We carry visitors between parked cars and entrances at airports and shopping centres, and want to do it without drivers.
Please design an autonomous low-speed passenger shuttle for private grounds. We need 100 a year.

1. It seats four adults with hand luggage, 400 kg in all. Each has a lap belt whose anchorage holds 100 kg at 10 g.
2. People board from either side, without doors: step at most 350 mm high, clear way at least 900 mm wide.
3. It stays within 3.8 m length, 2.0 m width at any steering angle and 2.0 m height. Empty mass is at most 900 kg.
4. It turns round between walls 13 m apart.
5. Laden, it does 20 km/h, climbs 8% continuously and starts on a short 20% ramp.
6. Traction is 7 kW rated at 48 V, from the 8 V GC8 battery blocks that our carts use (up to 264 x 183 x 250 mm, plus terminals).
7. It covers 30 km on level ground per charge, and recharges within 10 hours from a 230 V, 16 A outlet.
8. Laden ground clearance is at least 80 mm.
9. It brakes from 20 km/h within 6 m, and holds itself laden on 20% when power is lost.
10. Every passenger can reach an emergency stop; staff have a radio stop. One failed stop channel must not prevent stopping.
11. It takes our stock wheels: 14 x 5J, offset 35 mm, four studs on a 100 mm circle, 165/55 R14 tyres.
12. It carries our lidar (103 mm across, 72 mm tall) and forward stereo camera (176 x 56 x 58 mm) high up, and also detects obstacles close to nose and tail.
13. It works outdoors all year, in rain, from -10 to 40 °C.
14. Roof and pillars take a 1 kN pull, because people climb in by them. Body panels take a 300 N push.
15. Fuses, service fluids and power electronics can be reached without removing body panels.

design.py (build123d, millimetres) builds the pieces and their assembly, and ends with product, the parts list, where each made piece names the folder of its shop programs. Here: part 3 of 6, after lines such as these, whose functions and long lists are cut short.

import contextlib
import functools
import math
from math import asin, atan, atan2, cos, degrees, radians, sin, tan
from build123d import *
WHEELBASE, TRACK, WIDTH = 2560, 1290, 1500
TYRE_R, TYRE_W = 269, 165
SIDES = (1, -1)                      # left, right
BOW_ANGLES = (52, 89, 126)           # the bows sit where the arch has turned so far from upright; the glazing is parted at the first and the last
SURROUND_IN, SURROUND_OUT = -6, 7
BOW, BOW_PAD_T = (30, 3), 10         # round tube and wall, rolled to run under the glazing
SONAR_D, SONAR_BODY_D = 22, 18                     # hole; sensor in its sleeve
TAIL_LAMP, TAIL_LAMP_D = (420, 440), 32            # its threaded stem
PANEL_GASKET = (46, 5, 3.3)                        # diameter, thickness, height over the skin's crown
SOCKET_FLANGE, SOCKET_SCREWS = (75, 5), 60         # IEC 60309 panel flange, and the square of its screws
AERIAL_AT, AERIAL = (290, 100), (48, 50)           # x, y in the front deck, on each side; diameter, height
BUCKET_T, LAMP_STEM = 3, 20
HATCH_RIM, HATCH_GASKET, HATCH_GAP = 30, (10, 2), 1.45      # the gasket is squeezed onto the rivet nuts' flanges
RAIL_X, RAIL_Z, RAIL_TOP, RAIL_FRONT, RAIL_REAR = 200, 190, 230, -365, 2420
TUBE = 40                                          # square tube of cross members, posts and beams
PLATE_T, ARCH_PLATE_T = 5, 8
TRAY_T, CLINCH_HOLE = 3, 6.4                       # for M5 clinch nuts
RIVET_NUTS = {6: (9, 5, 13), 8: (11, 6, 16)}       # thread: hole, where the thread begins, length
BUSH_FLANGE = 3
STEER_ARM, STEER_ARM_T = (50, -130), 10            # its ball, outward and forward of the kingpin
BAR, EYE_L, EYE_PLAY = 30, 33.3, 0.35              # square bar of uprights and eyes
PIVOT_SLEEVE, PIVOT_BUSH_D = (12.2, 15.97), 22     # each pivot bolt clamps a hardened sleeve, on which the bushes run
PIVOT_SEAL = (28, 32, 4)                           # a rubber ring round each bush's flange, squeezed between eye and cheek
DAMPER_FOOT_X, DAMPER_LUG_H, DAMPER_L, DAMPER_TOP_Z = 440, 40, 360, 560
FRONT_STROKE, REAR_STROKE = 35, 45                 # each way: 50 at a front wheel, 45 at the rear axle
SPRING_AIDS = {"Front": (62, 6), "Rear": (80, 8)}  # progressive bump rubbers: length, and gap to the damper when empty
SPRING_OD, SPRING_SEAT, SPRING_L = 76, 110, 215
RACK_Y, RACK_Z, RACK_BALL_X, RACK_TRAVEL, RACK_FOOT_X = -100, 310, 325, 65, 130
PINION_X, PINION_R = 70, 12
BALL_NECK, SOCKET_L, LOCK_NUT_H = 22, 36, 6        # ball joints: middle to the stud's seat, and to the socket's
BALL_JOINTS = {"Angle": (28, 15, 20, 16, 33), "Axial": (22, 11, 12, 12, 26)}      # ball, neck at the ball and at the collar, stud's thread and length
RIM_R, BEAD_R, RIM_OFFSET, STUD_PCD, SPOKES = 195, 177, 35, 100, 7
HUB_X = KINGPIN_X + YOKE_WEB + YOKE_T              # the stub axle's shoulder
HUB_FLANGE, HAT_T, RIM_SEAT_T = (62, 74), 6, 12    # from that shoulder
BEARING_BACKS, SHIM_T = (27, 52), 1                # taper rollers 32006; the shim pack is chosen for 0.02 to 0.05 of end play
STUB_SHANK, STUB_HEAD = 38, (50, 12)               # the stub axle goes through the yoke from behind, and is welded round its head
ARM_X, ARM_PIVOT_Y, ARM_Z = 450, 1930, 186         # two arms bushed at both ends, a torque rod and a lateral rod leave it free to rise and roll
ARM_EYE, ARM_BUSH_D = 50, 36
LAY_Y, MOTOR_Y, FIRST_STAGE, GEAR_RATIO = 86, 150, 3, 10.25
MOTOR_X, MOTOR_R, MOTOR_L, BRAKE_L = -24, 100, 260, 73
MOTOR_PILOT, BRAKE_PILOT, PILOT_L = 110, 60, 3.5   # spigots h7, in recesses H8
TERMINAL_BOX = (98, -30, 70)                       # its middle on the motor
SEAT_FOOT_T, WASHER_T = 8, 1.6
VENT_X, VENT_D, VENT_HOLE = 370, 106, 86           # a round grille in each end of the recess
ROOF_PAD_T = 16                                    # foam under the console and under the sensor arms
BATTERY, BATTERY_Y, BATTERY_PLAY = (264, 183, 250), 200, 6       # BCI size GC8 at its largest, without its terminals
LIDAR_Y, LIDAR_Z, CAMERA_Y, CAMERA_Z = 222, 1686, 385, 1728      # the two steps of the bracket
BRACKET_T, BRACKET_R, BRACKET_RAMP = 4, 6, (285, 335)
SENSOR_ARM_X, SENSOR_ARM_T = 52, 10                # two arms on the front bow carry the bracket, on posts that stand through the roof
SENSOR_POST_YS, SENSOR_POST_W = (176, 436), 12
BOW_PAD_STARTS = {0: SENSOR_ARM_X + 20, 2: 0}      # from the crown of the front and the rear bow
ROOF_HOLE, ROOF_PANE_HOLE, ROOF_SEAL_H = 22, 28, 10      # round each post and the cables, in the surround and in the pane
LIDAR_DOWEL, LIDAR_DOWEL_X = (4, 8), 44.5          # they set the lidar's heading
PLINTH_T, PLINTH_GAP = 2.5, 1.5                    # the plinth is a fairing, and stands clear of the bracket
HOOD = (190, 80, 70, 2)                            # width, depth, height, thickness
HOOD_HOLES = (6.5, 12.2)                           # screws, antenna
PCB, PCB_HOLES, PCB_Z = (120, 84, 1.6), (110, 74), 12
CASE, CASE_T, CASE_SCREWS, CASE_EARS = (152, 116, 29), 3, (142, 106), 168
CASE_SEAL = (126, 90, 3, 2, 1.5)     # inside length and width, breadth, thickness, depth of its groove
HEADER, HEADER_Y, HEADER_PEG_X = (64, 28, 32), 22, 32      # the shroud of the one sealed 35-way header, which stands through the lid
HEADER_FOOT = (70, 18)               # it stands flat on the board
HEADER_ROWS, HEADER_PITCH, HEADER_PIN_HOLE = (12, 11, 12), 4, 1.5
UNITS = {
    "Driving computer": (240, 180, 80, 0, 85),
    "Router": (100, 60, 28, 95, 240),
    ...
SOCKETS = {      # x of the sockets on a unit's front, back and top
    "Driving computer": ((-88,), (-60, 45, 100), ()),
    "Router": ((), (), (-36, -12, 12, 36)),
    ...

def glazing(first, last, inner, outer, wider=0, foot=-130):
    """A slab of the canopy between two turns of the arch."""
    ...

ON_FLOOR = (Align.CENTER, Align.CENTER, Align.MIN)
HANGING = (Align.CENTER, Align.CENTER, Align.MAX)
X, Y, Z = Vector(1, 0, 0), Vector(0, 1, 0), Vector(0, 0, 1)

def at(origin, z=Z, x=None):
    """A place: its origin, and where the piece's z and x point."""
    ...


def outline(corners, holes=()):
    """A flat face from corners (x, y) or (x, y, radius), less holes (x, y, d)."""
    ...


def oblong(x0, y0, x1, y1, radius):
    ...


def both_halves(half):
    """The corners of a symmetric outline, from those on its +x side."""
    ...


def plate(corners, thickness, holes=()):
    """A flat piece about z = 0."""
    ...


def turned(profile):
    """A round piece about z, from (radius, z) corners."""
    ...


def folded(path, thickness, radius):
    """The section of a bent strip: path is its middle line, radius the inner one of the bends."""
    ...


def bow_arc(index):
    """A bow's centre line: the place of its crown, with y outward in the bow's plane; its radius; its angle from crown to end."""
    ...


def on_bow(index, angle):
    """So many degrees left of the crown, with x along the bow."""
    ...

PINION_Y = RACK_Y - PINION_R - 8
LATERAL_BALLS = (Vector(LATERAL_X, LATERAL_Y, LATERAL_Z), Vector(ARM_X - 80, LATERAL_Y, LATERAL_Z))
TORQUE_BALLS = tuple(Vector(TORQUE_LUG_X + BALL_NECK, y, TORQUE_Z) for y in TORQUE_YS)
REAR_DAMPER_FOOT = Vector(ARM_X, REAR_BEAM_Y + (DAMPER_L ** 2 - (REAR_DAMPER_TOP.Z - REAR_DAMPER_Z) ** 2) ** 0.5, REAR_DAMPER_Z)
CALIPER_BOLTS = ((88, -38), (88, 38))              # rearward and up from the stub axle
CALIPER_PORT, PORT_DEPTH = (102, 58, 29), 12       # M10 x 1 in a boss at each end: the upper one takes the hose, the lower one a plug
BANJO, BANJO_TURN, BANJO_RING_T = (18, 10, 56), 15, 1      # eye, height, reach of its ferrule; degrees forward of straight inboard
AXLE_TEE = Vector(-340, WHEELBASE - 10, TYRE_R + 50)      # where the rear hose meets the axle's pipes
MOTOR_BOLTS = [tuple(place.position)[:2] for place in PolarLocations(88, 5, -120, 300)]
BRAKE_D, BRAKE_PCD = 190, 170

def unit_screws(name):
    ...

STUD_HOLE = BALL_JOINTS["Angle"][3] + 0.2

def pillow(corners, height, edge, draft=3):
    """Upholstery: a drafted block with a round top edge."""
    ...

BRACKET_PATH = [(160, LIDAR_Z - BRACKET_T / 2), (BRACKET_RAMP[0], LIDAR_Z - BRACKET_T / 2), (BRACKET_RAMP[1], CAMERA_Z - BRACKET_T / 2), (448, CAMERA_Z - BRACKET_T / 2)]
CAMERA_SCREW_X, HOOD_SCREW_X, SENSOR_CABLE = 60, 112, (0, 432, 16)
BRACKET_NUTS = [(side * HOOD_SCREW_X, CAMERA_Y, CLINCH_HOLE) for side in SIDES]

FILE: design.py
SENSOR_POST_TOPS = [(y, z - BRACKET_T) for y, z in zip(SENSOR_POST_YS, (LIDAR_Z, CAMERA_Z))]
SENSOR_ARM_UNDER = ((160, 1545), (442, 1674))      # y, z at the ends of an arm's straight lower edge
SENSOR_ARM_WAY = (205, 1594, 16)                   # for the cables
SENSOR_ARM_TAP = (9, 13)                           # M5 thread and tap hole


def make_sensor_arm():
    """x is the pod's y, and y its z. It cradles the back of the bow, and its upper edge runs clear of the roof."""
    bow, half = on_bow(0, degrees((SENSOR_ARM_X + SENSOR_ARM_T / 2) / bow_arc(0)[1])).position, SENSOR_POST_W / 2
    (front, low), (rear, high) = SENSOR_POST_TOPS
    corners = [(bow.Y + 3, bow.Z - 12), *SENSOR_ARM_UNDER, (rear + half, high), (rear - half, high), (rear - half, 1692, 2), (290, 1666, 400),
               (front + half, 1599, 2), (front + half, low), (front - half, low), (front - half, 1590, 2), (bow.Y + 3, bow.Z + 12)]
    with BuildPart() as arm:
        extrude(outline(corners, [(bow.Y, bow.Z, BOW[0]), SENSOR_ARM_WAY]), SENSOR_ARM_T / 2, both=True)
        with Locations(*(at(top, Y) for top in SENSOR_POST_TOPS)):
            Cylinder(2.5, SENSOR_ARM_TAP[0], align=HANGING, mode=Mode.SUBTRACT)
            Cylinder(4.2 / 2, SENSOR_ARM_TAP[1], align=HANGING, mode=Mode.SUBTRACT)
    return arm.part


def arm_underside():
    front, rear = (Vector(0, *end) for end in SENSOR_ARM_UNDER)
    return at((front + rear) / 2, (rear - front).cross(X))


def make_sensor_arm_pad():
    half_x, half_y = BOW_PAD_STARTS[0], round(math.dist(*SENSOR_ARM_UNDER) / 2) + 14
    return pillow(oblong(-half_x, -half_y, half_x, half_y, 20), ROOF_PAD_T, ROOF_PAD_T - 2)


def make_post_seal():
    with BuildPart() as seal:
        Cylinder(ROOF_HOLE / 2, ROOF_SEAL_H)
        Box(SENSOR_ARM_T, SENSOR_POST_W, ROOF_SEAL_H, mode=Mode.SUBTRACT)
    return seal.part


CABLE_SEAL_PITCH = 5.5


def make_cable_seal():
    with BuildPart() as seal:
        Cylinder(ROOF_HOLE / 2, ROOF_SEAL_H)
        with GridLocations(CABLE_SEAL_PITCH, 0, 3, 1):
            Hole(2)
    return seal.part


PLINTH_PLANE = Plane(Rot(20, 0, 0))                # it is printed lying on its rim


def plinth_body(inset):
    under = [(y + shift + inset, z - BRACKET_T / 2 - PLINTH_GAP - inset) for (y, z), shift in zip(BRACKET_PATH, (-4, 3, 3, 20))]
    base = bow_arc(0)[0].position.Z - 4
    plan = both_halves([(70 - inset, 104 + inset, 50 - inset), (132 - inset, 350, 60 - inset), (132 - inset, 458 - inset, 30 - inset)])
    with BuildPart(mode=Mode.PRIVATE) as body:
        extrude(Plane.XY.offset(base) * outline(plan), 200, taper=3)
        extrude(Plane.YZ * outline([*under, (under[-1][0], base), (106 + inset, base)]), 150, both=True, mode=Mode.INTERSECT)
    return body.part


def make_sensor_plinth():
    with BuildPart() as plinth:
        add(plinth_body(0))
        add(plinth_body(PLINTH_T), mode=Mode.SUBTRACT)
        opening = both_halves([(61, 166, 4), (61, 352, 4), (84, 360, 10), (84, 445, 10)])
        extrude(outline(opening), WHEELBASE, mode=Mode.SUBTRACT)
        with Locations(at(bow_arc(0)[0].position + Z * 8, Y)):
            Cylinder(4, 120, mode=Mode.SUBTRACT)                    # drain
        with Locations(*((x, y, CAMERA_Z - BRACKET_T) for x, y, _ in BRACKET_NUTS)):
            Cylinder(5, 12, mode=Mode.SUBTRACT)
        add(glazing(BOW_ANGLES[0] - 12, 84, -120, SURROUND_OUT), clean=False, mode=Mode.SUBTRACT)
    with BuildPart() as level:
        add(PLINTH_PLANE.to_local_coords(plinth.solids().sort_by(Axis.Z)[-1]))
    return level.part


HOOD_PATH = both_halves([(HOOD[0] / 2, HOOD[2] - HOOD[3] / 2), (HOOD[0] / 2, HOOD[3] / 2), (HOOD_SCREW_X + 10, HOOD[3] / 2)][::-1])


def make_camera_hood():
    with BuildPart() as hood:
        extrude(Plane.XZ * folded(HOOD_PATH, HOOD[3], HOOD[3]), HOOD[1] / 2, both=True)
        with GridLocations(2 * HOOD_SCREW_X, 0, 2, 1):
            Cylinder(HOOD_HOLES[0] / 2, 10, mode=Mode.SUBTRACT)
        with Locations((0, 0, HOOD[2])):
            Cylinder(HOOD_HOLES[1] / 2, 10, mode=Mode.SUBTRACT)
    return hood.part


# ======== Master controller

def make_controller_board():
    with BuildPart() as board:
        Box(*PCB, align=ON_FLOOR)
        with GridLocations(*PCB_HOLES, 2, 2):
            Hole(3.2 / 2)
        with Locations((0, HEADER_Y)), GridLocations(2 * HEADER_PEG_X, 0, 2, 1):
            Hole(3 / 2)
        for row, pins in enumerate(HEADER_ROWS, -1):
            with Locations((0, HEADER_Y + row * HEADER_PITCH)), GridLocations(HEADER_PITCH, 0, pins, 1):
                Hole(HEADER_PIN_HOLE / 2)
    return board.part


LID_SCREWS = [(k * CASE_SCREWS[0] / 2, side * CASE_SCREWS[1] / 2) for k in (-1, 0, 1) for side in SIDES]
HEADER_FLANGE_Z = CASE[2] - PCB_Z - PCB[2] - CASE_SEAL[4]


def frame(length, width, breadth, radius):
    """A face round an opening with round corners."""
    with BuildSketch(mode=Mode.PRIVATE) as sketch:
        RectangleRounded(length + 2 * breadth, width + 2 * breadth, radius + breadth)
        RectangleRounded(length, width, radius, mode=Mode.SUBTRACT)
    return sketch.sketch


def make_controller_case():
    length, width, height = CASE
    seal_length, seal_width, breadth, _, groove = CASE_SEAL
    with BuildPart() as case:
        with BuildSketch():
            RectangleRounded(PCB[0] + 2 + 2 * CASE_T, PCB[1] + 2 + 2 * CASE_T, 4)
        extrude(amount=height)
        with BuildSketch(Plane.XY.offset(height)):
            RectangleRounded(length, width, 4)
        extrude(amount=-8)                                          # rim: its screws lie outside the seal
        with BuildSketch():
            SlotCenterToCenter(CASE_EARS, 18)
            with GridLocations(CASE_EARS, 0, 2, 1):
                Circle(3, mode=Mode.SUBTRACT)
        extrude(amount=CASE_T)
        with Locations((0, 0, CASE_T)):
            Box(PCB[0] + 2, PCB[1] + 2, height, align=ON_FLOOR, mode=Mode.SUBTRACT)
        extrude(Plane.XY.offset(height) * frame(seal_length - 1, seal_width - 1, breadth + 2, 2.5), -groove, mode=Mode.SUBTRACT)
        with GridLocations(*PCB_HOLES, 2, 2):
            Cylinder(3.5, PCB_Z, align=ON_FLOOR)
        with Locations((0, HEADER_Y + 12)), GridLocations(40, 0, 2, 1):
            Cylinder(2, PCB_Z, align=ON_FLOOR)                      # rests under the plug
        with Locations(*(Pos(0, 0, PCB_Z) * place for place in GridLocations(*PCB_HOLES, 2, 2)), *((*spot, height) for spot in LID_SCREWS)):
            Cylinder(2.3 / 2, 18, mode=Mode.SUBTRACT)
    return case.part


def make_controller_lid():
    with BuildPart() as lid:
        with BuildSketch():
            RectangleRounded(*CASE[:2], 4)
            with Locations(*LID_SCREWS):
                Circle(3.4 / 2, mode=Mode.SUBTRACT)
            with Locations((0, HEADER_Y)):
                RectangleRounded(HEADER[0] + 1, HEADER[1] + 1, 4.5, mode=Mode.SUBTRACT)
        extrude(amount=1, both=True)
    return lid.part


def make_controller_gasket():
    with BuildPart() as gasket:
        extrude(frame(*CASE_SEAL[:3], 3), CASE_SEAL[3] / 2, both=True)
    return gasket.part


def make_controller_header():
    """It stands on the board; its pins are left out"""
    length, width, height = HEADER
    with BuildPart() as header:
        with BuildSketch():
            RectangleRounded(*HEADER_FOOT, 4)
        extrude(amount=HEADER_FLANGE_Z)
        with BuildSketch(Plane.XY.offset(HEADER_FLANGE_Z)):
            RectangleRounded(length + 10, width + 10, 9)
        extrude(amount=-3)
        extrude(Plane.XY.offset(HEADER_FLANGE_Z) * frame(length - 4, width - 4, 2, 2), height - HEADER_FLANGE_Z)
        with GridLocations(2 * HEADER_PEG_X, 0, 2, 1):
            Cylinder(1.45, 3, align=HANGING)
    return header.part


def make_header_gasket():
    with BuildPart() as gasket:
        extrude(frame(HEADER[0] + 0.4, HEADER[1] + 0.4, 4, 4.2), CASE_SEAL[3] / 2, both=True)
    return gasket.part


# ======== Bought: wheels and brakes. z is the wheel's axis, outward

def make_tyre():
    half, grooves = TYRE_W / 2, (-42, -14, 14, 42)
    tread = [(r, z + dz) for z in grooves for r, dz in ((TYRE_R, -4), (TYRE_R - 6, -3), (TYRE_R - 6, 3), (TYRE_R, 4))]
    wall = [(TYRE_R, 58), (TYRE_R - 3, 68), (TYRE_R - 10, 76), (TYRE_R - 22, 81), (226, half), (208, 80), (RIM_R + 2, 73), (RIM_R, 63.5), (BEAD_R - 0.8, 63.5),
            (BEAD_R - 0.8, 53), (RIM_R + 4, 57), (212, 73), (245, 74), (TYRE_R - 12, 60)]
    return turned([*tread, *wall, *((r, -z) for r, z in wall[::-1])])


NUT_CONE = (7.5, 10.4, 5)            # the 60 degree seat of a wheel nut
CENTRE_CAP_Z = 70


def make_rim():
    face = RIM_OFFSET
    with BuildPart() as rim:
        add(turned([(30.05, face), (72, face), (90, 54), (BEAD_R - 8, 56), (BEAD_R - 6, -60), (BEAD_R - 2, -70), (RIM_R, -70), (RIM_R, -63.5), (BEAD_R, -63.5), (BEAD_R, 63.5), (RIM_R, 63.5),
                    (RIM_R, 73), (RIM_R - 7, 75), (BEAD_R + 2, 69), (120, 77), (72, 75), (36, CENTRE_CAP_Z), (30.05, CENTRE_CAP_Z)]))
        opening = outline([(74, -8, 7), (172, -44, 10), (176, 0, 170), (172, 44, 10), (74, 8, 7)])
        slit = outline([(105, -2.5, 2), (170, -6, 4), (170, 6, 4), (105, 2.5, 2)])
        with BuildSketch(Plane.XY.offset(face + 3)):
            for sketch, start in ((opening, 0), (slit, 180 / SPOKES)):
                with PolarLocations(-7, SPOKES, start):
                    add(sketch)
        extrude(amount=60, mode=Mode.SUBTRACT)
        with Locations((0, 0, face + RIM_SEAT_T)), PolarLocations(STUD_PCD / 2, 4):
            Cylinder(14, 40, align=ON_FLOOR, mode=Mode.SUBTRACT)
            Cylinder(6.75, 40, mode=Mode.SUBTRACT)
            Cone(*NUT_CONE, align=HANGING, mode=Mode.SUBTRACT)
    return rim.part


def make_centre_cap():
    return turned([(28, -10), (29.5, -10), (30.09, -8), (30.09, 0), (35, 0), (32, 6), (0, 8), (0, 5), (28, 3)])


def on_studs(profile):
    with BuildPart() as part:
        add(turned(profile))
        with PolarLocations(STUD_PCD / 2, 4):
            Hole(6.5)
    return part.part


def make_brake_disc():
    seat = HUB_FLANGE[1]
    return on_studs([(30.05, seat), (64, seat), (64, 40), (110, 40), (110, 50), (69, 50), (69, seat + HAT_T), (30.05, seat + HAT_T)])


def make_brake_drum():
    seat = HUB_FLANGE[1]
    return on_studs([(30.05, seat), (90, seat), (90, 22), (99, 22), (99, 30), (96, 32), (96, seat + HAT_T - 3), (93, seat + HAT_T), (30.05, seat + HAT_T)])


def caliper_port(end):
    """With z out of it, and x along the hose."""
    x, y, z = CALIPER_PORT
    return at((x, end * y, z), Y * end, (-sin(radians(BANJO_TURN)), 0, -cos(radians(BANJO_TURN))))


def make_caliper():
    """x rearward from the stub axle, z outward from the yoke's outer face."""
    with BuildPart() as caliper:
        extrude(outline(oblong(76, -50, 128, 50, 12)), 20)
        extrude(outline(oblong(76, -36, 128, 36, 10)), 68)
        with Locations((0, 0, 39.6)):
            Cylinder(113, 10.8, align=ON_FLOOR, mode=Mode.SUBTRACT)
        with Locations(*CALIPER_BOLTS):
            Cylinder(5, 20, align=ON_FLOOR, mode=Mode.SUBTRACT)
        with Locations(*(caliper_port(end) for end in SIDES)):
            Cylinder(BANJO[0] / 2, 2 * PORT_DEPTH, align=HANGING)
            Cylinder(5, PORT_DEPTH, align=HANGING, mode=Mode.SUBTRACT)
    return caliper.part


def make_banjo():
    """The eye that is crimped on the end of a front hose."""
    eye, height, reach = BANJO
    with BuildPart() as banjo:
        Cylinder(eye / 2, height, align=ON_FLOOR)
        with Locations(at((reach, 0, height / 2), X)):
            Cylinder(3.5, reach, align=HANGING)
            Cylinder(6.5, 24, align=HANGING)
        Hole(5.05)
    return banjo.part


def make_banjo_ring():
    return washer(10.1, 14, BANJO_RING_T)


BANJO_BOLT_L, PORT_PLUG_L = 22, 10


def make_banjo_bolt():
    with BuildPart() as bolt:
        add(hex_bolt(10, BANJO_BOLT_L))
        add(turned([(0, 0), (4, 0), (4, 12), (2.5, 13), (3, 18), (0, 18)]))      # bleed screw
    return bolt.part


def make_port_plug():
    return hex_bolt(10, PORT_PLUG_L)


BEARING_BORE = 30  # bore
BEARING_OD = 55  # outside diameter
BEARING_T = 17  # width in all, back to back
BEARING_B = 17  # width of the inner ring
BEARING_CW = 13  # width of the outer ring
BEARING_RI = 1  # inner ring: corner radius at the back, smallest
BEARING_RO = 1.0  # outer ring: corner radius at the back, smallest
BEARING_ROLLER = 5.9  # roller diameter, middle
BEARING_N = 19  # rollers
BEARING_ANGLE = 15.996  # outer raceway from the axis
BEARING_LEAN = 14.064  # roller axis from the shaft's axis
BEARING_APEX = -76.837  # height where the cones meet
BEARING_S = 87.448  # from there to the roller's middle


def make_bearing_outer_ring():
    slope = math.tan(math.radians(BEARING_ANGLE))
    with BuildPart() as ring:
        Cylinder(BEARING_OD / 2, BEARING_CW, align=(Align.CENTER, Align.CENTER, Align.MIN))
        fillet(ring.edges().filter_by(GeomType.CIRCLE).sort_by(Axis.Z)[0], BEARING_RO)
        Cone(0.04 - BEARING_APEX * slope, 0.04 + (BEARING_CW - BEARING_APEX) * slope, BEARING_CW, align=(Align.CENTER, Align.CENTER, Align.MIN), mode=Mode.SUBTRACT)
    return ring.part


def make_bearing_inner_ring():
    half = math.radians(BEARING_ANGLE - BEARING_LEAN)  # the roller's own taper
    slope = math.tan(math.radians(BEARING_LEAN) - half)
    long = 0.68 * BEARING_B
    low, high = BEARING_T - 0.87 * BEARING_B, BEARING_T - 0.19 * BEARING_B  # the raceway lies between two ribs
    r_low, r_high = (low - BEARING_APEX) * slope + 0.05, (high - BEARING_APEX) * slope + 0.05
    cage = (BEARING_BORE + BEARING_OD) / 4 + 0.2 * BEARING_ROLLER
    flare = 0.41 * BEARING_B * math.tan(math.radians(BEARING_LEAN))
    with BuildPart() as ring:
        with Locations((0, 0, (low + high) / 2)):
            Cone(cage - flare, cage + flare, 0.82 * BEARING_B)
            Cone(cage - flare - 0.12 * BEARING_ROLLER, cage + flare - 0.12 * BEARING_ROLLER, 0.82 * BEARING_B, mode=Mode.SUBTRACT)
        with Locations(*[Rot(0, 0, 360 * k / BEARING_N) * Pos(0, 0, BEARING_APEX) * Rot(0, BEARING_LEAN, 0) * Pos(0, 0, BEARING_S) for k in range(BEARING_N)]):
            Cone((BEARING_S - long / 2) * math.tan(half), (BEARING_S + long / 2) * math.tan(half), long)
        with BuildSketch(Plane.XZ):
            Polygon((BEARING_BORE / 2, BEARING_T - BEARING_B), (r_low + 0.12 * BEARING_ROLLER, BEARING_T - BEARING_B), (r_low + 0.12 * BEARING_ROLLER, low), (r_low, low), (r_high, high),
                    (r_high + 0.35 * BEARING_ROLLER, high), (r_high + 0.35 * BEARING_ROLLER, BEARING_T), (BEARING_BORE / 2, BEARING_T), align=None)
        revolve(axis=Axis.Z)
        fillet(ring.edges().filter_by(GeomType.CIRCLE).group_by(Axis.Z)[-1].sort_by(SortBy.RADIUS)[0], BEARING_RI)
    return ring.part


def make_hub_seal():
    lip, rim = STUB_SHANK / 2, BEARING_OD / 2
    return turned([(lip, 0), (rim + 0.15, 0), (rim + 0.15, 7), (rim - 1.5, 7), (rim - 1.5, 1.5), (lip + 2, 1.5), (lip + 2, 5), (lip, 5)])


def make_dust_cap():
    r = BEARING_OD / 2
    rim = r + 0.07      # driven into the hub
    return turned([(r - 1, 0), (rim, 0), (rim, 21), (r - 3, 24), (0, 24), (0, 23), (r - 3.4, 23), (r - 1, 20.6)])


def make_bearing_shim():
    return washer(BEARING_BORE + 0.1, 36, SHIM_T)


def make_grease_nipple():
    with BuildPart() as nipple:
        add(turned([(0, -5.5), (3, -5.5), (3, 3), (2, 5), (3.25, 7.5), (2, 10.5), (0, 10.5)]))
        with BuildSketch():
            RegularPolygon(7 / 2, 6, major_radius=False)
        extrude(amount=3)
    return nipple.part


def flanged_bush(bore, outside, length, flange):
    return turned([(bore / 2 + 0.02, BUSH_FLANGE), (flange / 2, BUSH_FLANGE), (flange / 2, 0), (outside / 2, 0), (outside / 2, BUSH_FLANGE - length), (bore / 2 + 0.02, BUSH_FLANGE - length)])


def make_pivot_bush():
    return flanged_bush(16, PIVOT_BUSH_D + 0.04, 12, PIVOT_SEAL[0])


def make_pivot_seal():
    bore, outside, width = PIVOT_SEAL
    return washer(bore - 0.4, outside, width)


EYE_BALL = 26                        # the bulge on the core of a suspension bush or a damper's eye


def make_arm_bush():
    with BuildPart() as bush:
        Cylinder(ARM_BUSH_D / 2 + 0.2, BAR)
        Hole(10.5)
        Sphere(EYE_BALL / 2 + 0.04, mode=Mode.SUBTRACT)
    return bush.part


def eye_core():
    """The bolt clamps it between two cheeks."""
    with BuildPart() as core:
        Cylinder(9, TUBE)
        Sphere(EYE_BALL / 2)
        Hole(6.1)
    return core.part


def make_arm_bush_core():
    return eye_core()


def make_kingpin_bush():
    return flanged_bush(20, 26.05, 25, 32)


# ======== Bought: dampers and ball joints

PISTON_Z, DAMPER_EYE = 130, (19, 16)


def with_eye(profile, z):
    """A round end of a damper with its spherical eye."""
    with BuildPart(mode=Mode.PRIVATE) as end:
        add(turned(profile))
        with Locations(at((0, 0, z), Y)):
            Cylinder(*DAMPER_EYE)
            Sphere(EYE_BALL / 2 + 0.04, mode=Mode.SUBTRACT)
    return end.part


def damper_body(kind, stroke):
    low, high, top = PISTON_Z - 6 - stroke, PISTON_Z + 6 + stroke, SPRING_SEAT + SPRING_L - sum(SPRING_AIDS[kind])
    return with_eye([(0, 15), (7, 15), (7, 22), (12, 26), (12, 46), (19, 56), (19, SPRING_SEAT - 12), (39, SPRING_SEAT - 4), (39, SPRING_SEAT), (25, SPRING_SEAT), (25, SPRING_SEAT + 10),
                     (19, SPRING_SEAT + 14), (19, top), (7.03, top), (7.03, high), (15.03, high), (15.03, low), (0, low)], 0)


def make_front_damper_body():
    return damper_body("Front", FRONT_STROKE)


def make_rear_damper_body():
    return damper_body("Rear", REAR_STROKE)


def make_front_damper_core():
    return eye_core()


def make_rear_damper_core():
    return eye_core()


def make_top_mount_core():
    return eye_core()


def spring_aid(kind):
    """It hangs on the rod under the top mount."""
    length = SPRING_AIDS[kind][0]
    return turned([(6.8, 0), *((r, -length * k / 6) for k, r in enumerate((20, 20, 16, 19, 14, 17, 12))), (6.8, -length)])


def make_front_spring_aid():
    return spring_aid("Front")


def make_rear_spring_aid():
    return spring_aid("Rear")


ROD_STUD = (SPRING_SEAT + SPRING_L, SPRING_SEAT + SPRING_L + 16)      # M12 on the rod's end


def damper_rod():
    seat, top = ROD_STUD
    return turned([(0, PISTON_Z - 6), (15, PISTON_Z - 6), (15, PISTON_Z + 6), (7, PISTON_Z + 6), (7, seat), (6, seat), (6, top), (0, top)])


def make_damper_top_mount():
    seat, top = ROD_STUD
    return with_eye([(6, seat), (21, seat), (21, seat - 8), (25, seat - 8), (25, seat), (39, seat), (39, seat + 4), (12, seat + 9), (12, top), (7, DAMPER_L - 15), (0, DAMPER_L - 15),
                     (0, top + 0.6), (6, top + 0.6)], DAMPER_L)


def make_front_damper_rod():
    return damper_rod()


def make_rear_damper_rod():
    return damper_rod()


def ball_stud(kind):
    ball, neck, collar, d, length = BALL_JOINTS[kind]
    with BuildPart() as stud:
        Sphere(ball / 2)
        add(turned([(0, 0), (neck / 2, 0), (neck / 2, ball / 2), (collar / 2, BALL_NECK - 5), (d / 2, BALL_NECK), (d / 2, BALL_NECK + length), (0, BALL_NECK + length)]))
        with BuildSketch(Plane.XY.offset(BALL_NECK)):
            RegularPolygon(HEXAGON[d][0] / 2, 6, major_radius=False)
        extrude(amount=-5)
    return stud.part


def make_angle_ball_stud():
    return ball_stud("Angle")


def make_axial_ball_stud():
    return ball_stud("Axial")


def ball_socket(kind, shank):
    """The stud leaves toward +z; the threaded shank points along shank."""
    r = BALL_JOINTS[kind][0] / 2 + 4
    with BuildPart() as socket:
        add(turned([(0, -r), (r - 4, -r), (r, 5 - r), (r, 5), (0, 5)]))
        with Locations(at((0, 0, 0), shank)):
            Cylinder(7, SOCKET_L, align=ON_FLOOR)
            Cylinder(6, SOCKET_L + LOCK_NUT_H + 20, align=ON_FLOOR)
        Sphere(BALL_JOINTS[kind][0] / 2 + 0.04, mode=Mode.SUBTRACT)
        with Locations((0, 0, 5)):
            Cylinder(r, 10, align=ON_FLOOR, mode=Mode.SUBTRACT)
    return socket.part


def make_angle_socket():
    return ball_socket("Angle", X)


def make_axial_socket():
    return ball_socket("Axial", -Z)


# ======== Bought: steering gear, about the middle of the rack

RACK_END = RACK_BALL_X - BALL_NECK
RACK_HOUSING_END = RACK_END - 10 - RACK_TRAVEL
PINION = (PINION_X, PINION_Y - RACK_Y)
STEER_FLANGE_Z, STEER_BOLT_X, STEER_CASE_H, ENCODER_SCREW_X = 45, 58, 56, 32

def make_rack_housing():
    foot = RAIL_TOP + TUBE - RACK_Z
    with BuildPart() as housing:
        Cylinder(21, 2 * RACK_HOUSING_END, rotation=(0, 90, 0))
        with Locations((0, 0, foot)), GridLocations(2 * RACK_FOOT_X, 0, 2, 1):
            Box(44, 32, -foot, align=ON_FLOOR)
            Cylinder(5, 24, align=ON_FLOOR, mode=Mode.SUBTRACT)
        with Locations((*PINION, -30)):
            Cylinder(26, STEER_FLANGE_Z + 30, align=ON_FLOOR)
        with BuildSketch(Plane((*PINION, STEER_FLANGE_Z))):
            SlotCenterToCenter(2 * STEER_BOLT_X, 30)
            with GridLocations(2 * STEER_BOLT_X, 0, 2, 1):
                Circle(4, mode=Mode.SUBTRACT)
        extrude(amount=-14)
        Cylinder(12.04, 2 * RACK_END, rotation=(0, 90, 0), mode=Mode.SUBTRACT)
        with Locations((*PINION, -24.1)):
            Cylinder(PINION_R + 0.04, 54.2, align=ON_FLOOR, mode=Mode.SUBTRACT)
            Cylinder(9.04, 80, align=ON_FLOOR, mode=Mode.SUBTRACT)
    return housing.part


def make_rack_bar():
    with BuildPart() as bar:
        Cylinder(12, 2 * RACK_END, rotation=(0, 90, 0))
        with Locations(*(at(X * (side * RACK_END), X * side) for side in SIDES)):
            Cylinder(17, 10, align=HANGING)
            Cylinder(6, 30, align=HANGING, mode=Mode.SUBTRACT)
        with Locations((PINION_X, -12.9)):
            Box(2 * RACK_TRAVEL + 30, 10, 30, mode=Mode.SUBTRACT)   # the teeth, drawn at their pitch line
    return bar.part


def make_rack_pinion():
    with BuildPart() as pinion:
        add(turned([(0, -24), (PINION_R, -24), (PINION_R, 30), (9, 30), (9, STEER_FLANGE_Z), (0, STEER_FLANGE_Z)]))
        with BuildSketch(Plane.XY.offset(STEER_FLANGE_Z)):
            RegularPolygon(8.5, 6)                                  # spline
        extrude(amount=24)
    return pinion.part


BOOT_FOLDS, BOOT_RS, BOOT_WALL, BOOT_CUFF = 8, (21, 33), 1.5, 12      # the folds span 32 to 162 from lock to lock
BOOT_TIP = SOCKET_L - 3              # from the ball, on the socket's shank


def make_rack_boot():
    """The large cuff with its clip, and the folds: about the inner ball, z outward along the rack."""
    start, (root, crest) = RACK_HOUSING_END - RACK_BALL_X, BOOT_RS
    inside = [(root, start - BOOT_CUFF), *((crest if k % 2 else root, start * (1 - k / (2 * BOOT_FOLDS))) for k in range(2 * BOOT_FOLDS + 1)), (root, BOOT_WALL)]
    return turned([*inside, *((r + 2 * BOOT_WALL, z) for r, z in inside[::-1])])


def make_rack_boot_end():
    """The same moulding's dome, and its small cuff with the second clip: they travel and lean with the tie rod."""
    root = BOOT_RS[0]
    with BuildPart() as end:
        Sphere(root)
        split(bisect_by=Plane.XY.offset(-4))
        Cylinder(7 + 2 * BOOT_WALL, BOOT_TIP, align=ON_FLOOR)
        Sphere(root - BOOT_WALL, mode=Mode.SUBTRACT)
        Cylinder(7, BOOT_TIP, align=ON_FLOOR, mode=Mode.SUBTRACT)
    return end.part


def make_steering_motor():
    with BuildPart() as motor:
        Cylinder(46, STEER_CASE_H, align=ON_FLOOR)
        with BuildSketch():
            SlotCenterToCenter(2 * STEER_BOLT_X, 24)
            with GridLocations(2 * STEER_BOLT_X, 0, 2, 1):
                Circle(4.5, mode=Mode.SUBTRACT)
        extrude(amount=8)
        with Locations(at((30, -52, 32), -X)):
            Cylinder(18, 90, align=ON_FLOOR)
        with Locations(at((-55, -52, 32), -X)):
            Cylinder(38, 135, align=ON_FLOOR)
        with Locations((-120, -52, 66)):
            Box(90, 64, 26, align=ON_FLOOR)                         # its driver, with plugs for 12 V and CAN
        add(turned([(0, 0), (15.04, 0), (15.04, 19.9), (40.5, 19.9), (40.5, 44.1), (5.04, 44.1), (5.04, STEER_CASE_H), (0, STEER_CASE_H)]), mode=Mode.SUBTRACT)
        with Locations((0, 0, STEER_CASE_H)), GridLocations(2 * ENCODER_SCREW_X, 0, 2, 1):
            Cylinder(2.5, 9, align=HANGING, mode=Mode.SUBTRACT)
    return motor.part


ENCODER_SHAFT = (10, 4, 11)          # the output shaft's far end: diameter, axis to its flat, length above the case


def encoder_shaft():
    d, flat, length = ENCODER_SHAFT
    with BuildPart(mode=Mode.PRIVATE) as shaft:
        Cylinder(d / 2, length, align=ON_FLOOR)
        split(bisect_by=Plane.YZ.offset(-flat))
    return shaft.part


def make_steering_worm_wheel():
    with BuildPart() as wheel:
        add(turned([(0, 1), (15, 1), (15, 20), (40, 20), (40, 44), (5, 44), (5, STEER_CASE_H), (0, STEER_CASE_H)]))
        with Locations((0, 0, STEER_CASE_H)):
            add(encoder_shaft())
        with BuildSketch():
            RegularPolygon(8.5, 6)
        extrude(amount=26, mode=Mode.SUBTRACT)
    return wheel.part


def make_steering_encoder_rotor():
    with BuildPart() as rotor:
        add(turned([(0, 2), (14, 2), (14, 13), (0, 13)]))
        add(encoder_shaft(), mode=Mode.SUBTRACT)
    return rotor.part


def make_steering_encoder():
    with BuildPart() as encoder:
        with BuildSketch():
            SlotCenterToCenter(2 * ENCODER_SCREW_X, 14)
            with GridLocations(2 * ENCODER_SCREW_X, 0, 2, 1):
                Circle(2.75, mode=Mode.SUBTRACT)
        extrude(amount=3)
        Cylinder(24, 16, align=ON_FLOOR)
        with Locations((0, 28, 3)):
            Box(18, 16, 12, align=ON_FLOOR)
        add(turned([(0, 0), (8, 0), (8, 1.9), (14.04, 1.9), (14.04, 13.1), (0, 13.1)]), mode=Mode.SUBTRACT)
    return encoder.part


# ======== Bought: rear axle and traction motor; z along the axle, x rearward. Gears are drawn at their pitch circles

REAR_AXLE, CASE_ZS = Plane((0, WHEELBASE, TYRE_R), x_dir=Y, z_dir=X), (-10, 110)
FINAL_R, LAY_PINION_R, LAY_R, INPUT_R = 66.5, 19.4, 48, 15.9


def make_axle_case():
    arm, foot, lateral, torque, tee = (REAR_AXLE.to_local_coords(p) for p in (Vector(ARM_X, WHEELBASE, ARM_Z), REAR_DAMPER_FOOT, LATERAL_BALLS[1] + Y * BALL_NECK,
                                                                               TORQUE_BALLS[1] - X * BALL_NECK, AXLE_TEE))
    cheek = outline([(-22, 15), (-22, arm.Y - 22, 18), (28, arm.Y - 22, 18), (foot.X + 30, foot.Y - 12, 18), (foot.X, foot.Y + 32, 18), (22, 15)], [(p.X, p.Y, 12.4) for p in (arm, foot)])
    tower = outline([(-20, 22), (24, -18), (torque.X + 32, torque.Y, 20), (torque.X, torque.Y + 32, 20)], [(torque.X, torque.Y, STUD_HOLE)])

    def lobes(less):
        with BuildSketch(mode=Mode.PRIVATE) as sketch:
            for y, radius in ((0, 84), (LAY_Y, 62), (MOTOR_Y, 42)):
                with Locations((y, 0)):
                    Circle(radius - less)
        return sketch.sketch

    with BuildPart() as case:
        Cylinder(32, 2 * (HUB_X + 20))
        extrude(Plane.XY.offset(CASE_ZS[0]) * lobes(0), CASE_ZS[1] - CASE_ZS[0])
        extrude(Plane.XY.offset(sum(CASE_ZS) / 2) * lobes(-9), 9, both=True)       # the flanges of the split
        with Locations((0, 0, sum(CASE_ZS) / 2)), PolarLocations(87, 7, 60, 280):
            Cylinder(5, 30)
        with Locations((0, 0, sum(CASE_ZS) / 2)):
            Cylinder(46, 190)
        with Locations(at((0, 80, 85), Y), at((0, -80, 85), Y)):
            Cylinder(9, 24)                                         # filler and drain
        with BuildSketch(Plane((MOTOR_Y, 0, MOTOR_X))):
            Circle(MOTOR_R)
            with Locations(*MOTOR_BOLTS):
                Circle(4.5, mode=Mode.SUBTRACT)
        extrude(amount=CASE_ZS[0] - MOTOR_X)
        with Locations((MOTOR_Y, 0, MOTOR_X)):
            Cylinder(MOTOR_PILOT / 2 + 0.03, PILOT_L + 0.4, align=ON_FLOOR, mode=Mode.SUBTRACT)
        for side in SIDES:
            with Locations((0, 0, side * (HUB_X + 17))):
                Cylinder(100, 6)                                    # brake back plate
            with Locations((0, 0, side * (HUB_X + 37))):
                Cylinder(89.5, 36)                                  # brake shoes
                Cylinder(80, 36, mode=Mode.SUBTRACT)
                Cylinder(36, 40)                                    # wheel bearing and seal
            for face in SIDES:                                      # the axle's maker welds on the brackets
                extrude(Plane.XY.offset(side * ARM_X + face * TUBE / 2) * cheek, face * PLATE_T)
        extrude(Plane.XY.offset(torque.Z) * tower, -STEER_ARM_T)
        with Locations(at(lateral, X, Z)):
            Box(48, 46, STEER_ARM_T, align=ON_FLOOR)
            Cylinder(STUD_HOLE / 2, STEER_ARM_T, align=ON_FLOOR, mode=Mode.SUBTRACT)
            with Locations((34, 0)):
                Box(20, 46, -lateral.X - 16, align=ON_FLOOR)
        with Locations(at(tee + Y * 10, Y)):
            Box(24, 24, 36, align=HANGING)                          # tee for the brake hose
        extrude(Plane.XY.offset(CASE_ZS[0] + 14) * lobes(7), CASE_ZS[1] - CASE_ZS[0] - 28, mode=Mode.SUBTRACT)
        Cylinder(15.04, TRACK + 100, mode=Mode.SUBTRACT)
        for y, radius in ((0, 22.54), (LAY_Y, 10.04)):
            with Locations((y, 0, sum(CASE_ZS) / 2)):
                Cylinder(radius, 112.2, mode=Mode.SUBTRACT)
        with Locations((MOTOR_Y, 0, CASE_ZS[1] - 3.9)):
            Cylinder(14.04, 140, align=HANGING, mode=Mode.SUBTRACT)
        with Locations((0, 0, HUB_X + 40), (0, 0, -HUB_X - 40)):
            Cylinder(24.04, 16.2, mode=Mode.SUBTRACT)
    return case.part


def make_differential():
    return turned([(15.04, -6), (22.5, -6), (22.5, 8), (34, 14), (34, 56), (FINAL_R, 60), (FINAL_R, 86), (22.5, 92), (22.5, 106), (15.04, 106)])


def make_lay_shaft():
    return turned([(0, -6), (10, -6), (10, 14), (LAY_R, 14), (LAY_R, 34), (14, 34), (14, 58), (LAY_PINION_R, 58), (LAY_PINION_R, 88), (10, 88), (10, 106), (0, 106)])


def make_input_pinion():
    with BuildPart() as pinion:
        add(turned([(0, -20), (14, -20), (14, 4.1), (INPUT_R, 4.1), (INPUT_R, 36), (14, 36), (14, 106), (0, 106)]))
        with BuildSketch(Plane.XY.offset(-20)):
            RegularPolygon(10, 6)                                   # spline
        extrude(amount=28, mode=Mode.SUBTRACT)
    return pinion.part


def half_shaft(inner_end):
    flange, face = (HUB_X + z for z in HUB_FLANGE)
    with BuildPart() as shaft:
        add(turned([(0, inner_end), (15, inner_end), (15, HUB_X + 32), (24, HUB_X + 32), (24, HUB_X + 48), (15, HUB_X + 48), (15, flange), (63, flange), (63, face), (30, face), (30, face + 12), (0, face + 12)]))
        with Locations((0, 0, face)), PolarLocations(STUD_PCD / 2, 4):
            Cylinder(6, 33, align=ON_FLOOR)
    return shaft.part


def make_left_half_shaft():
    return half_shaft(sum(CASE_ZS) / 2 + 0.5)


def make_right_half_shaft():
    return half_shaft(-sum(CASE_ZS) / 2 + 0.5)


def make_traction_stator():
    """z runs from the mounting face to the brake."""
    with BuildPart() as stator:
        add(turned([(0, -PILOT_L), (MOTOR_PILOT / 2 - 0.5, -PILOT_L), (MOTOR_PILOT / 2, 0.5 - PILOT_L), (MOTOR_PILOT / 2, 0), (MOTOR_R, 0), (MOTOR_R, 22), (MOTOR_R - 10, 22),
                    (MOTOR_R - 10, MOTOR_L - 22), (MOTOR_R, MOTOR_L - 22), (MOTOR_R, MOTOR_L), (BRAKE_PILOT / 2, MOTOR_L), (BRAKE_PILOT / 2, MOTOR_L + PILOT_L - 0.5),
                    (BRAKE_PILOT / 2 - 0.5, MOTOR_L + PILOT_L), (24, MOTOR_L + PILOT_L), (24, MOTOR_L), (0, MOTOR_L)]))
        with Locations((0, 0, MOTOR_L / 2)), PolarLocations(MOTOR_R - 7, 30):
            Box(13, 5, MOTOR_L - 60)
        with Locations(TERMINAL_BOX):
            Box(56, 76, 90)
        with Locations((0, 0, 24.9)):
            Cylinder(54.5, MOTOR_L - 49.8, align=ON_FLOOR, mode=Mode.SUBTRACT)
        Hole(12.54)
        with Locations(*MOTOR_BOLTS):
            Cylinder(4, 20, align=ON_FLOOR, mode=Mode.SUBTRACT)
        with Locations((0, 0, MOTOR_L)), PolarLocations(BRAKE_PCD / 2, 3):
            Cylinder(4, 20, align=HANGING, mode=Mode.SUBTRACT)
    return stator.part


def make_traction_rotor():
    with BuildPart() as rotor:
        add(turned([(0, -3), (12.5, -3), (12.5, 25), (54, 25), (54, MOTOR_L - 25), (12.5, MOTOR_L - 25), (12.5, MOTOR_L), (0, MOTOR_L)]))
        for z, length in ((-3, -26), (MOTOR_L, 28)):
            with BuildSketch(Plane.XY.offset(z)):
                RegularPolygon(10, 6)                               # splines
            extrude(amount=length)
    return rotor.part


def make_holding_brake():
    with BuildPart() as brake:
        add(turned([(22, PILOT_L + 0.5), (BRAKE_PILOT / 2 + 0.02, PILOT_L + 0.5), (BRAKE_PILOT / 2 + 0.02, 0), (BRAKE_D / 2, 0),
                    (BRAKE_D / 2, BRAKE_L), (22, BRAKE_L), (22, 18.2), (58, 18.2), (58, 7.8), (22, 7.8)]))
        with PolarLocations(BRAKE_PCD / 2, 3):
            Hole(4.5)
        with Locations(at((0, 0, BRAKE_L / 2), (1, -1, 0))):        # hand release, for pushing the shuttle
            add(turned([(0, 93), (5, 93), (5, 140), (10, 144), (10, 160), (0, 164)]))
    return brake.part


def make_holding_brake_disc():
    with BuildPart() as disc:
        add(turned([(0, 2), (20, 2), (20, 8), (57, 8), (57, 18), (20, 18), (20, 28), (0, 28)]))
        with BuildSketch():
            RegularPolygon(10, 6)
        extrude(amount=30, mode=Mode.SUBTRACT)
    return disc.part


# ======== Bought: electrics

TERMINALS = ((-95, 55), (95, 55))


def make_battery():
    with BuildPart() as battery:
        with BuildSketch():
            RectangleRounded(*BATTERY[:2], 8)
        extrude(amount=BATTERY[2])
        with Locations((0, 0, BATTERY[2])):
            with Locations(*TERMINALS):
                Cylinder(9, 24, align=ON_FLOOR)
            with Locations((0, -50)), GridLocations(58, 0, 4, 1):
                Cylinder(15, 12, align=ON_FLOOR)
    return battery.part


def make_battery_packing():
    """Foam tape that lines a pocket, drawn squeezed."""
    with BuildPart() as tape:
        with BuildSketch():
            RectangleRounded(BATTERY[0] + BATTERY_PLAY, BATTERY[1] + BATTERY_PLAY, 8 + BATTERY_PLAY / 2)
            RectangleRounded(*BATTERY[:2], 8, mode=Mode.SUBTRACT)
        extrude(amount=25)
    return tape.part


def sockets(name):
    """On a unit: the mouth of each socket, with z out of it."""
    _, width, height, *_ = UNITS[name]
    return [at(Vector(x, way.Y * width / 2, (1 + way.Z) * height / 2) + way * 6, way) for way, xs in zip((-Y, Y, Z), SOCKETS[name]) for x in xs]


def boxed_unit(name, fins=0):
    """A housing on a screw flange, with cooling fins and keyed sockets."""
    length, width, height, *_ = UNITS[name]
    with BuildPart() as unit:
        Box(length + 36, width, 3, align=ON_FLOOR)
        with Locations(*unit_screws(name)):
            Hole(3)
        with BuildSketch():
            RectangleRounded(length, width, 6)
        extrude(amount=height)
        if fins:
            with Locations((0, 0, height)), GridLocations((length - 20) / fins, 0, fins, 1):
                Box(8, width, 30, mode=Mode.SUBTRACT)
        with Locations(*sockets(name)):
            Box(18, 14, 8, align=HANGING)
    return unit.part


def make_driving_computer():
    return boxed_unit("Driving computer", 16)


def make_router():
    return boxed_unit("Router")


def make_inertial_unit():
    return boxed_unit("Inertial unit")


def make_safety_relay():
    return boxed_unit("Safety relay")


def make_radio_stop_receiver():
    return boxed_unit("Radio stop receiver")


def make_fuse_box():
    return boxed_unit("Fuse box")


RESERVOIR_SPIGOTS = [Vector(side * 15, -40, 12) for side in SIDES]      # one from each chamber
ACTUATOR_INLET_XS, ACTUATOR_OUTLET_XS = (100, 52), (62, 42, 112)      # rear and front circuit; to left front, right front and rear


def make_brake_reservoir():
    """A wall parts it up to the minimum mark, so a leak in one circuit leaves the other its fluid; the float switch is in the cap."""
    length, width, height, *_ = UNITS["Brake reservoir"]
    with BuildPart() as reservoir:
        Box(length + 36, width, 3, align=ON_FLOOR)
        with Locations(*unit_screws("Brake reservoir")):
            Hole(3)
        with BuildSketch():
            with GridLocations(length / 2 + 1, 0, 2, 1):
                RectangleRounded(length / 2 - 1, width, 6)
        extrude(amount=height / 2)
        with BuildSketch(Plane.XY.offset(height / 2)):
            RectangleRounded(length, width, 6)
        extrude(amount=height / 2 - 14)
        Cylinder(23, height, align=ON_FLOOR)
        with Locations(*sockets("Brake reservoir")):
            Box(18, 14, 8, align=HANGING)
        with Locations(*(at(spigot, Y) for spigot in RESERVOIR_SPIGOTS)):
            Cylinder(4, 20, align=ON_FLOOR)
    return reservoir.part


def make_backup_battery():
    return boxed_unit("Backup battery")


def make_horn():
    return boxed_unit("Horn", 4)


def make_inverter():
    return boxed_unit("Inverter", 14)


def make_charger():
    return boxed_unit("Charger", 14)


def make_converter():
    return boxed_unit("Converter")


def make_contactor_box():
    return boxed_unit("Contactor box")


def make_brake_actuator():
    length, width, height, *_ = UNITS["Brake actuator"]
    with BuildPart() as actuator:
        Box(length + 36, width, 3, align=ON_FLOOR)
        with Locations(*unit_screws("Brake actuator")):
            Hole(3)
        Box(50, width, height, align=ON_FLOOR)                      # screw drive
        with Locations((0, -26, height)):
            Box(48, 16, 12)                                         # sockets
        for way, radius in ((-1, 31), (1, 17)):                     # motor, tandem cylinder
            with Locations(at((0, 0, height / 2 + 1), X * way)):
                Cylinder(radius, length / 2, align=ON_FLOOR)
        with Locations(*((x, 0, height / 2) for x in ACTUATOR_INLET_XS)):
            Cylinder(10, 30, align=ON_FLOOR)                        # inlets from the reservoir
    return actuator.part


UNION_ENDS = (-12, 24)               # from its shoulder: where the pipe and the hose leave


def make_hose_union():
    with BuildPart() as union:
        add(turned([(0, UNION_ENDS[0]), (8, UNION_ENDS[0]), (8, 0), (7, 8), (7, UNION_ENDS[1]), (0, UNION_ENDS[1])]))
        with BuildSketch():
            RegularPolygon(22 / 2, 6, major_radius=False)
        extrude(amount=8)
    return union.part


def make_union_nut():
    return nut(16, 6)


def make_lidar_base():
    """103 across, 72 tall in all, with a central 1/4-20 thread, and a hole and a slot for two dowels."""
    with BuildPart() as base:
        add(turned([(3.175, 0), (51.5, 0), (51.5, 19), (0, 19), (0, 9), (3.175, 9)]))
        width = LIDAR_DOWEL[0] + 0.06
        with BuildSketch():
            with Locations((LIDAR_DOWEL_X, 0)):
                Circle(width / 2)
            with Locations((-LIDAR_DOWEL_X, 0)):
                SlotCenterToCenter(2, width)
        extrude(amount=5.5, mode=Mode.SUBTRACT)
    return base.part


def make_lidar_window():
    return turned([(0, 19), (50.5, 19), (50.5, 59), (0, 59)])


def make_lidar_cap():
    return turned([(0, 59), (51.5, 59), (51.5, 68), (47, 72), (0, 72)])


def make_stereo_camera():
    with BuildPart() as camera:
        with BuildSketch():
            RectangleRounded(176, 56, 6)
        extrude(amount=58)
        with GridLocations(2 * CAMERA_SCREW_X, 0, 2, 1):
            Cylinder(2.5, 9, align=ON_FLOOR, mode=Mode.SUBTRACT)
    return camera.part


def make_camera_lens():
    return turned([(0, 0), (19, 0), (21, 16), (17, 16), (15, 10), (0, 12)])


def make_satellite_antenna():
    return turned([(0, -8), (6, -8), (6, 0), (36, 0), (36, 5), (31, 11), (18, 15), (0, 16)])


def panel_fitting(stem, head, height):
    """A threaded stem through the skin, with its head on a foam gasket."""
    gap = PANEL_GASKET[2]
    return turned([(0, -26), (stem / 2, -26), (stem / 2, gap), (head / 2, gap), (head / 2, gap + height / 2), (head * 0.42, gap + height), (0, gap + height)])


def make_ultrasonic_sensor():
    r = SONAR_BODY_D / 2
    return turned([(0, -26), (r, -26), (r, 1.5), (r - 1, 2.5), (0, 2.5)])


def make_sensor_sleeve():
    inner, outer = SONAR_BODY_D / 2 - 0.3, SONAR_D / 2 + 0.35
    return turned([(inner, -7), (outer - 1, -7), (outer, -5.5), (outer, -0.2), (12.5, -0.2), (12, 1.4), (inner, 1.4)])


def make_tail_lamp():
    return panel_fitting(TAIL_LAMP_D, 95, 18)


def make_charging_socket():
    """Its flange comes down hard on four rivet nuts, with the gasket squeezed in a recess."""
    size, thickness = SOCKET_FLANGE
    with BuildPart() as socket:
        with BuildSketch(Plane.XY.offset(HATCH_GAP)):
            RectangleRounded(size, size, 7)
            Circle(PANEL_GASKET[0] / 2 + 1, mode=Mode.SUBTRACT)
            with GridLocations(SOCKET_SCREWS, SOCKET_SCREWS, 2, 2):
                Circle(3.3, mode=Mode.SUBTRACT)
        extrude(amount=thickness)
        add(panel_fitting(TAIL_LAMP_D, 66, 16))
    return socket.part


def dome_aerial():
    d, height = AERIAL
    return turned([(0, -14), (11, -14), (11, 0), (d / 2, 0), (d / 2 - 2, height, 14), (0, height)])


def make_router_aerial():
    return dome_aerial()


def make_radio_stop_aerial():
    return dome_aerial()


def lamp(d, depth):
    r = d / 2
    return turned([(0, -14), (LAMP_STEM / 2, -14), (LAMP_STEM / 2, 0), (r, 0), (r, depth), (r * 0.8, depth + r * 0.16), (r * 0.45, depth + r * 0.28), (0, depth + r * 0.32)])


def make_headlamp():
    return lamp(70, 26)


def make_indicator_lamp():
    return lamp(36, 22)


def make_stop_button():
    return turned([(0, -47), (10, -47), (10, -14), (11, -14), (11, 0), (14.75, 0), (14.75, 11), (9, 11), (9, 20), (20, 20), (20, 30), (16, 36), (9, 39), (0, 39)])


def make_key_switch():
    return turned([(0, -47), (10, -47), (10, -14), (11, -14), (11, 0), (14.75, 0), (14.75, 8), (12, 12), (0, 12)])


def make_vent_grille():
    r = VENT_HOLE / 2 - 0.3
    with BuildPart() as grille:
        add(turned([(0, 2), (r - 2, 2), (r - 2, -10), (r, -10), (r, 0), (VENT_D / 2, 0), (VENT_D / 2 - 3, 5), (r, 5), (r - 2, 4), (0, 4)]))
        with BuildSketch():
            for y in range(-35, 36, 7):
                with Locations((0, y)):
                    SlotOverall(2 * math.sqrt((r - 4) ** 2 - y ** 2), 4)
        extrude(amount=10, mode=Mode.SUBTRACT)
    return grille.part


def make_stop_button_nut():
    return washer(22, 29, 6)


def make_stop_button_seal():
    return washer(22.1, 60, 1.5)


# ======== Standard parts

def washer(bore, outside, thickness):
    return turned([(bore / 2, 0), (outside / 2, 0), (outside / 2, thickness), (bore / 2, thickness)])


HEXAGON = {6: (10, 4), 6.35: (11, 4), 8: (13, 5.3), 10: (16, 6.4), 12: (18, 7.5), 16: (24, 10)}      # across flats, head


def hex_bolt(d, length):
    with BuildPart() as bolt:
        with BuildSketch():
            RegularPolygon(HEXAGON[d][0] / 2, 6, major_radius=False)
        extrude(amount=HEXAGON[d][1])
        Cylinder(d / 2, length, align=HANGING)
    return bolt.part


def round_screw(d, length, head, height):
    with BuildPart() as screw:
        Cylinder(head / 2, height, align=ON_FLOOR)
        chamfer(screw.edges().sort_by(Axis.Z)[-1], 0.1 * d if height >= d else 0.6 * height)
        Cylinder(d / 2, length, align=HANGING)
        with BuildSketch(Plane.XY.offset(height)):
            RegularPolygon(0.38 * d, 6)
        extrude(amount=-0.55 * height, mode=Mode.SUBTRACT)
    return screw.part


def nut(d, height, collar=0):
    with BuildPart() as part:
        with BuildSketch():
            RegularPolygon(HEXAGON[d][0] / 2, 6, major_radius=False)
        extrude(amount=height)
        Cylinder(HEXAGON[d][0] * 0.46, height + collar, align=ON_FLOOR)
        Hole(d / 2)
    return part.part


def make_pivot_bolt():
    return hex_bolt(12, 80)


def make_upright_bolt():
    return hex_bolt(12, 120)


def make_anchor_bolt():
    return hex_bolt(10, 25)


def make_rack_bolt():
    return hex_bolt(10, 60)


def make_caliper_bolt():
    return hex_bolt(10, 30)


def make_belt_bolt():
    return hex_bolt(10, 60)


def make_arch_bolt():
    return round_screw(10, 45, 16, 10)


def make_motor_bolt():
    return round_screw(8, 30, 13, 8)


def make_foot_bolt():
    return hex_bolt(8, 25)


def make_gear_bolt():
    return hex_bolt(8, 20)


def make_lidar_bolt():
    return hex_bolt(6.35, 11)


def make_wheel_stud():
    return round_screw(12, 45, 18, 12)


def make_brake_screw():
    return round_screw(8, 90, 13, 8)


def make_panel_screw():
    return round_screw(6, 20, 10.5, 3.3)


def make_tray_screw():
    return round_screw(6, 16, 10.5, 3.3)


def make_earth_screw():
    return make_tray_screw()


def make_seat_screw():
    return round_screw(6, 25, 10.5, 3.3)


def make_backrest_screw():
    return round_screw(6, 30, 10.5, 3.3)


def make_unit_screw():
    return round_screw(5, 10, 8.5, 5)


def make_lidar_dowel():
    d, length = LIDAR_DOWEL
    return turned([(0, 0), (d / 2, 0), (d / 2, length - 0.5), (d / 2 - 0.2, length), (0, length)])


def make_board_screw():
    return round_screw(2.9, 9.5, 5.5, 2.4)


FULL_NUTS = {"Pivot nut": (12, 10.8, 14.4), "Spindle nut": (16, 14.8, 19), "Belt nut": (10, 8.4, 11.4)}      # ISO 7040: thread, height of the hexagon, and in all


def full_nut(name):
    d, hexagon, height = FULL_NUTS[name]
    return nut(d, hexagon, height - hexagon)


def make_pivot_nut():
    return full_nut("Pivot nut")


def make_spindle_nut():
    return full_nut("Spindle nut")


def make_belt_nut():
    return full_nut("Belt nut")


def make_clamp_nut():
    return nut(8, 6.8, 2.4)


def make_wheel_nut():
    with BuildPart() as part:
        add(nut(12, 12))
        Cone(*NUT_CONE, align=HANGING)
        Hole(6)
    return part.part


def make_lock_nut():
    return nut(12, LOCK_NUT_H)


def make_spindle_washer():
    return washer(17, 30, 3)


HUB_WASHER_T, PIVOT_WASHER_T = 6, 2.5


def make_hub_washer():
    return washer(17, 40, HUB_WASHER_T)


def make_pivot_washer():
    return washer(13, 24, PIVOT_WASHER_T)


def make_large_washer():
    return washer(6.4, 18, WASHER_T)


def rivet_nut(d, flange=0):
    """Without the bulge that setting throws up behind the wall"""
    hole, plain, length = RIVET_NUTS[d]
    head = [(hole / 2 + 2, 0), (hole / 2 + 2, flange)] if flange else []
    return turned([(d / 2 + 0.3, -plain), (d / 2, -plain), (d / 2, -length), (hole / 2, -length), (hole / 2, 0), *head, (d / 2 + 0.3, flange)])


def make_rivet_nut():
    return rivet_nut(6)


def make_large_rivet_nut():
    return rivet_nut(8)


def make_deck_rivet_nut():
    return rivet_nut(6, HATCH_GAP)


def make_clinch_nut():
    return turned([(2.5, -0.9), (CLINCH_HOLE / 2, -0.9), (CLINCH_HOLE / 2, 0), (4.35, 0), (4.35, 2), (2.5, 2)])


def make_lamp_nut():
    return washer(LAMP_STEM, 28, 6)


def make_ring_nut():
    return washer(TAIL_LAMP_D, PANEL_GASKET[0], 10)


def make_panel_gasket():
    return washer(TAIL_LAMP_D, *PANEL_GASKET[:2])


FUSE_REACH = 30


def make_terminal_fuse():
    """It clamps a battery's post; the link cable leaves at its far end."""
    return plate(oblong(-14, -14, FUSE_REACH, 14, 4), 20, [(0, 0, 18)])
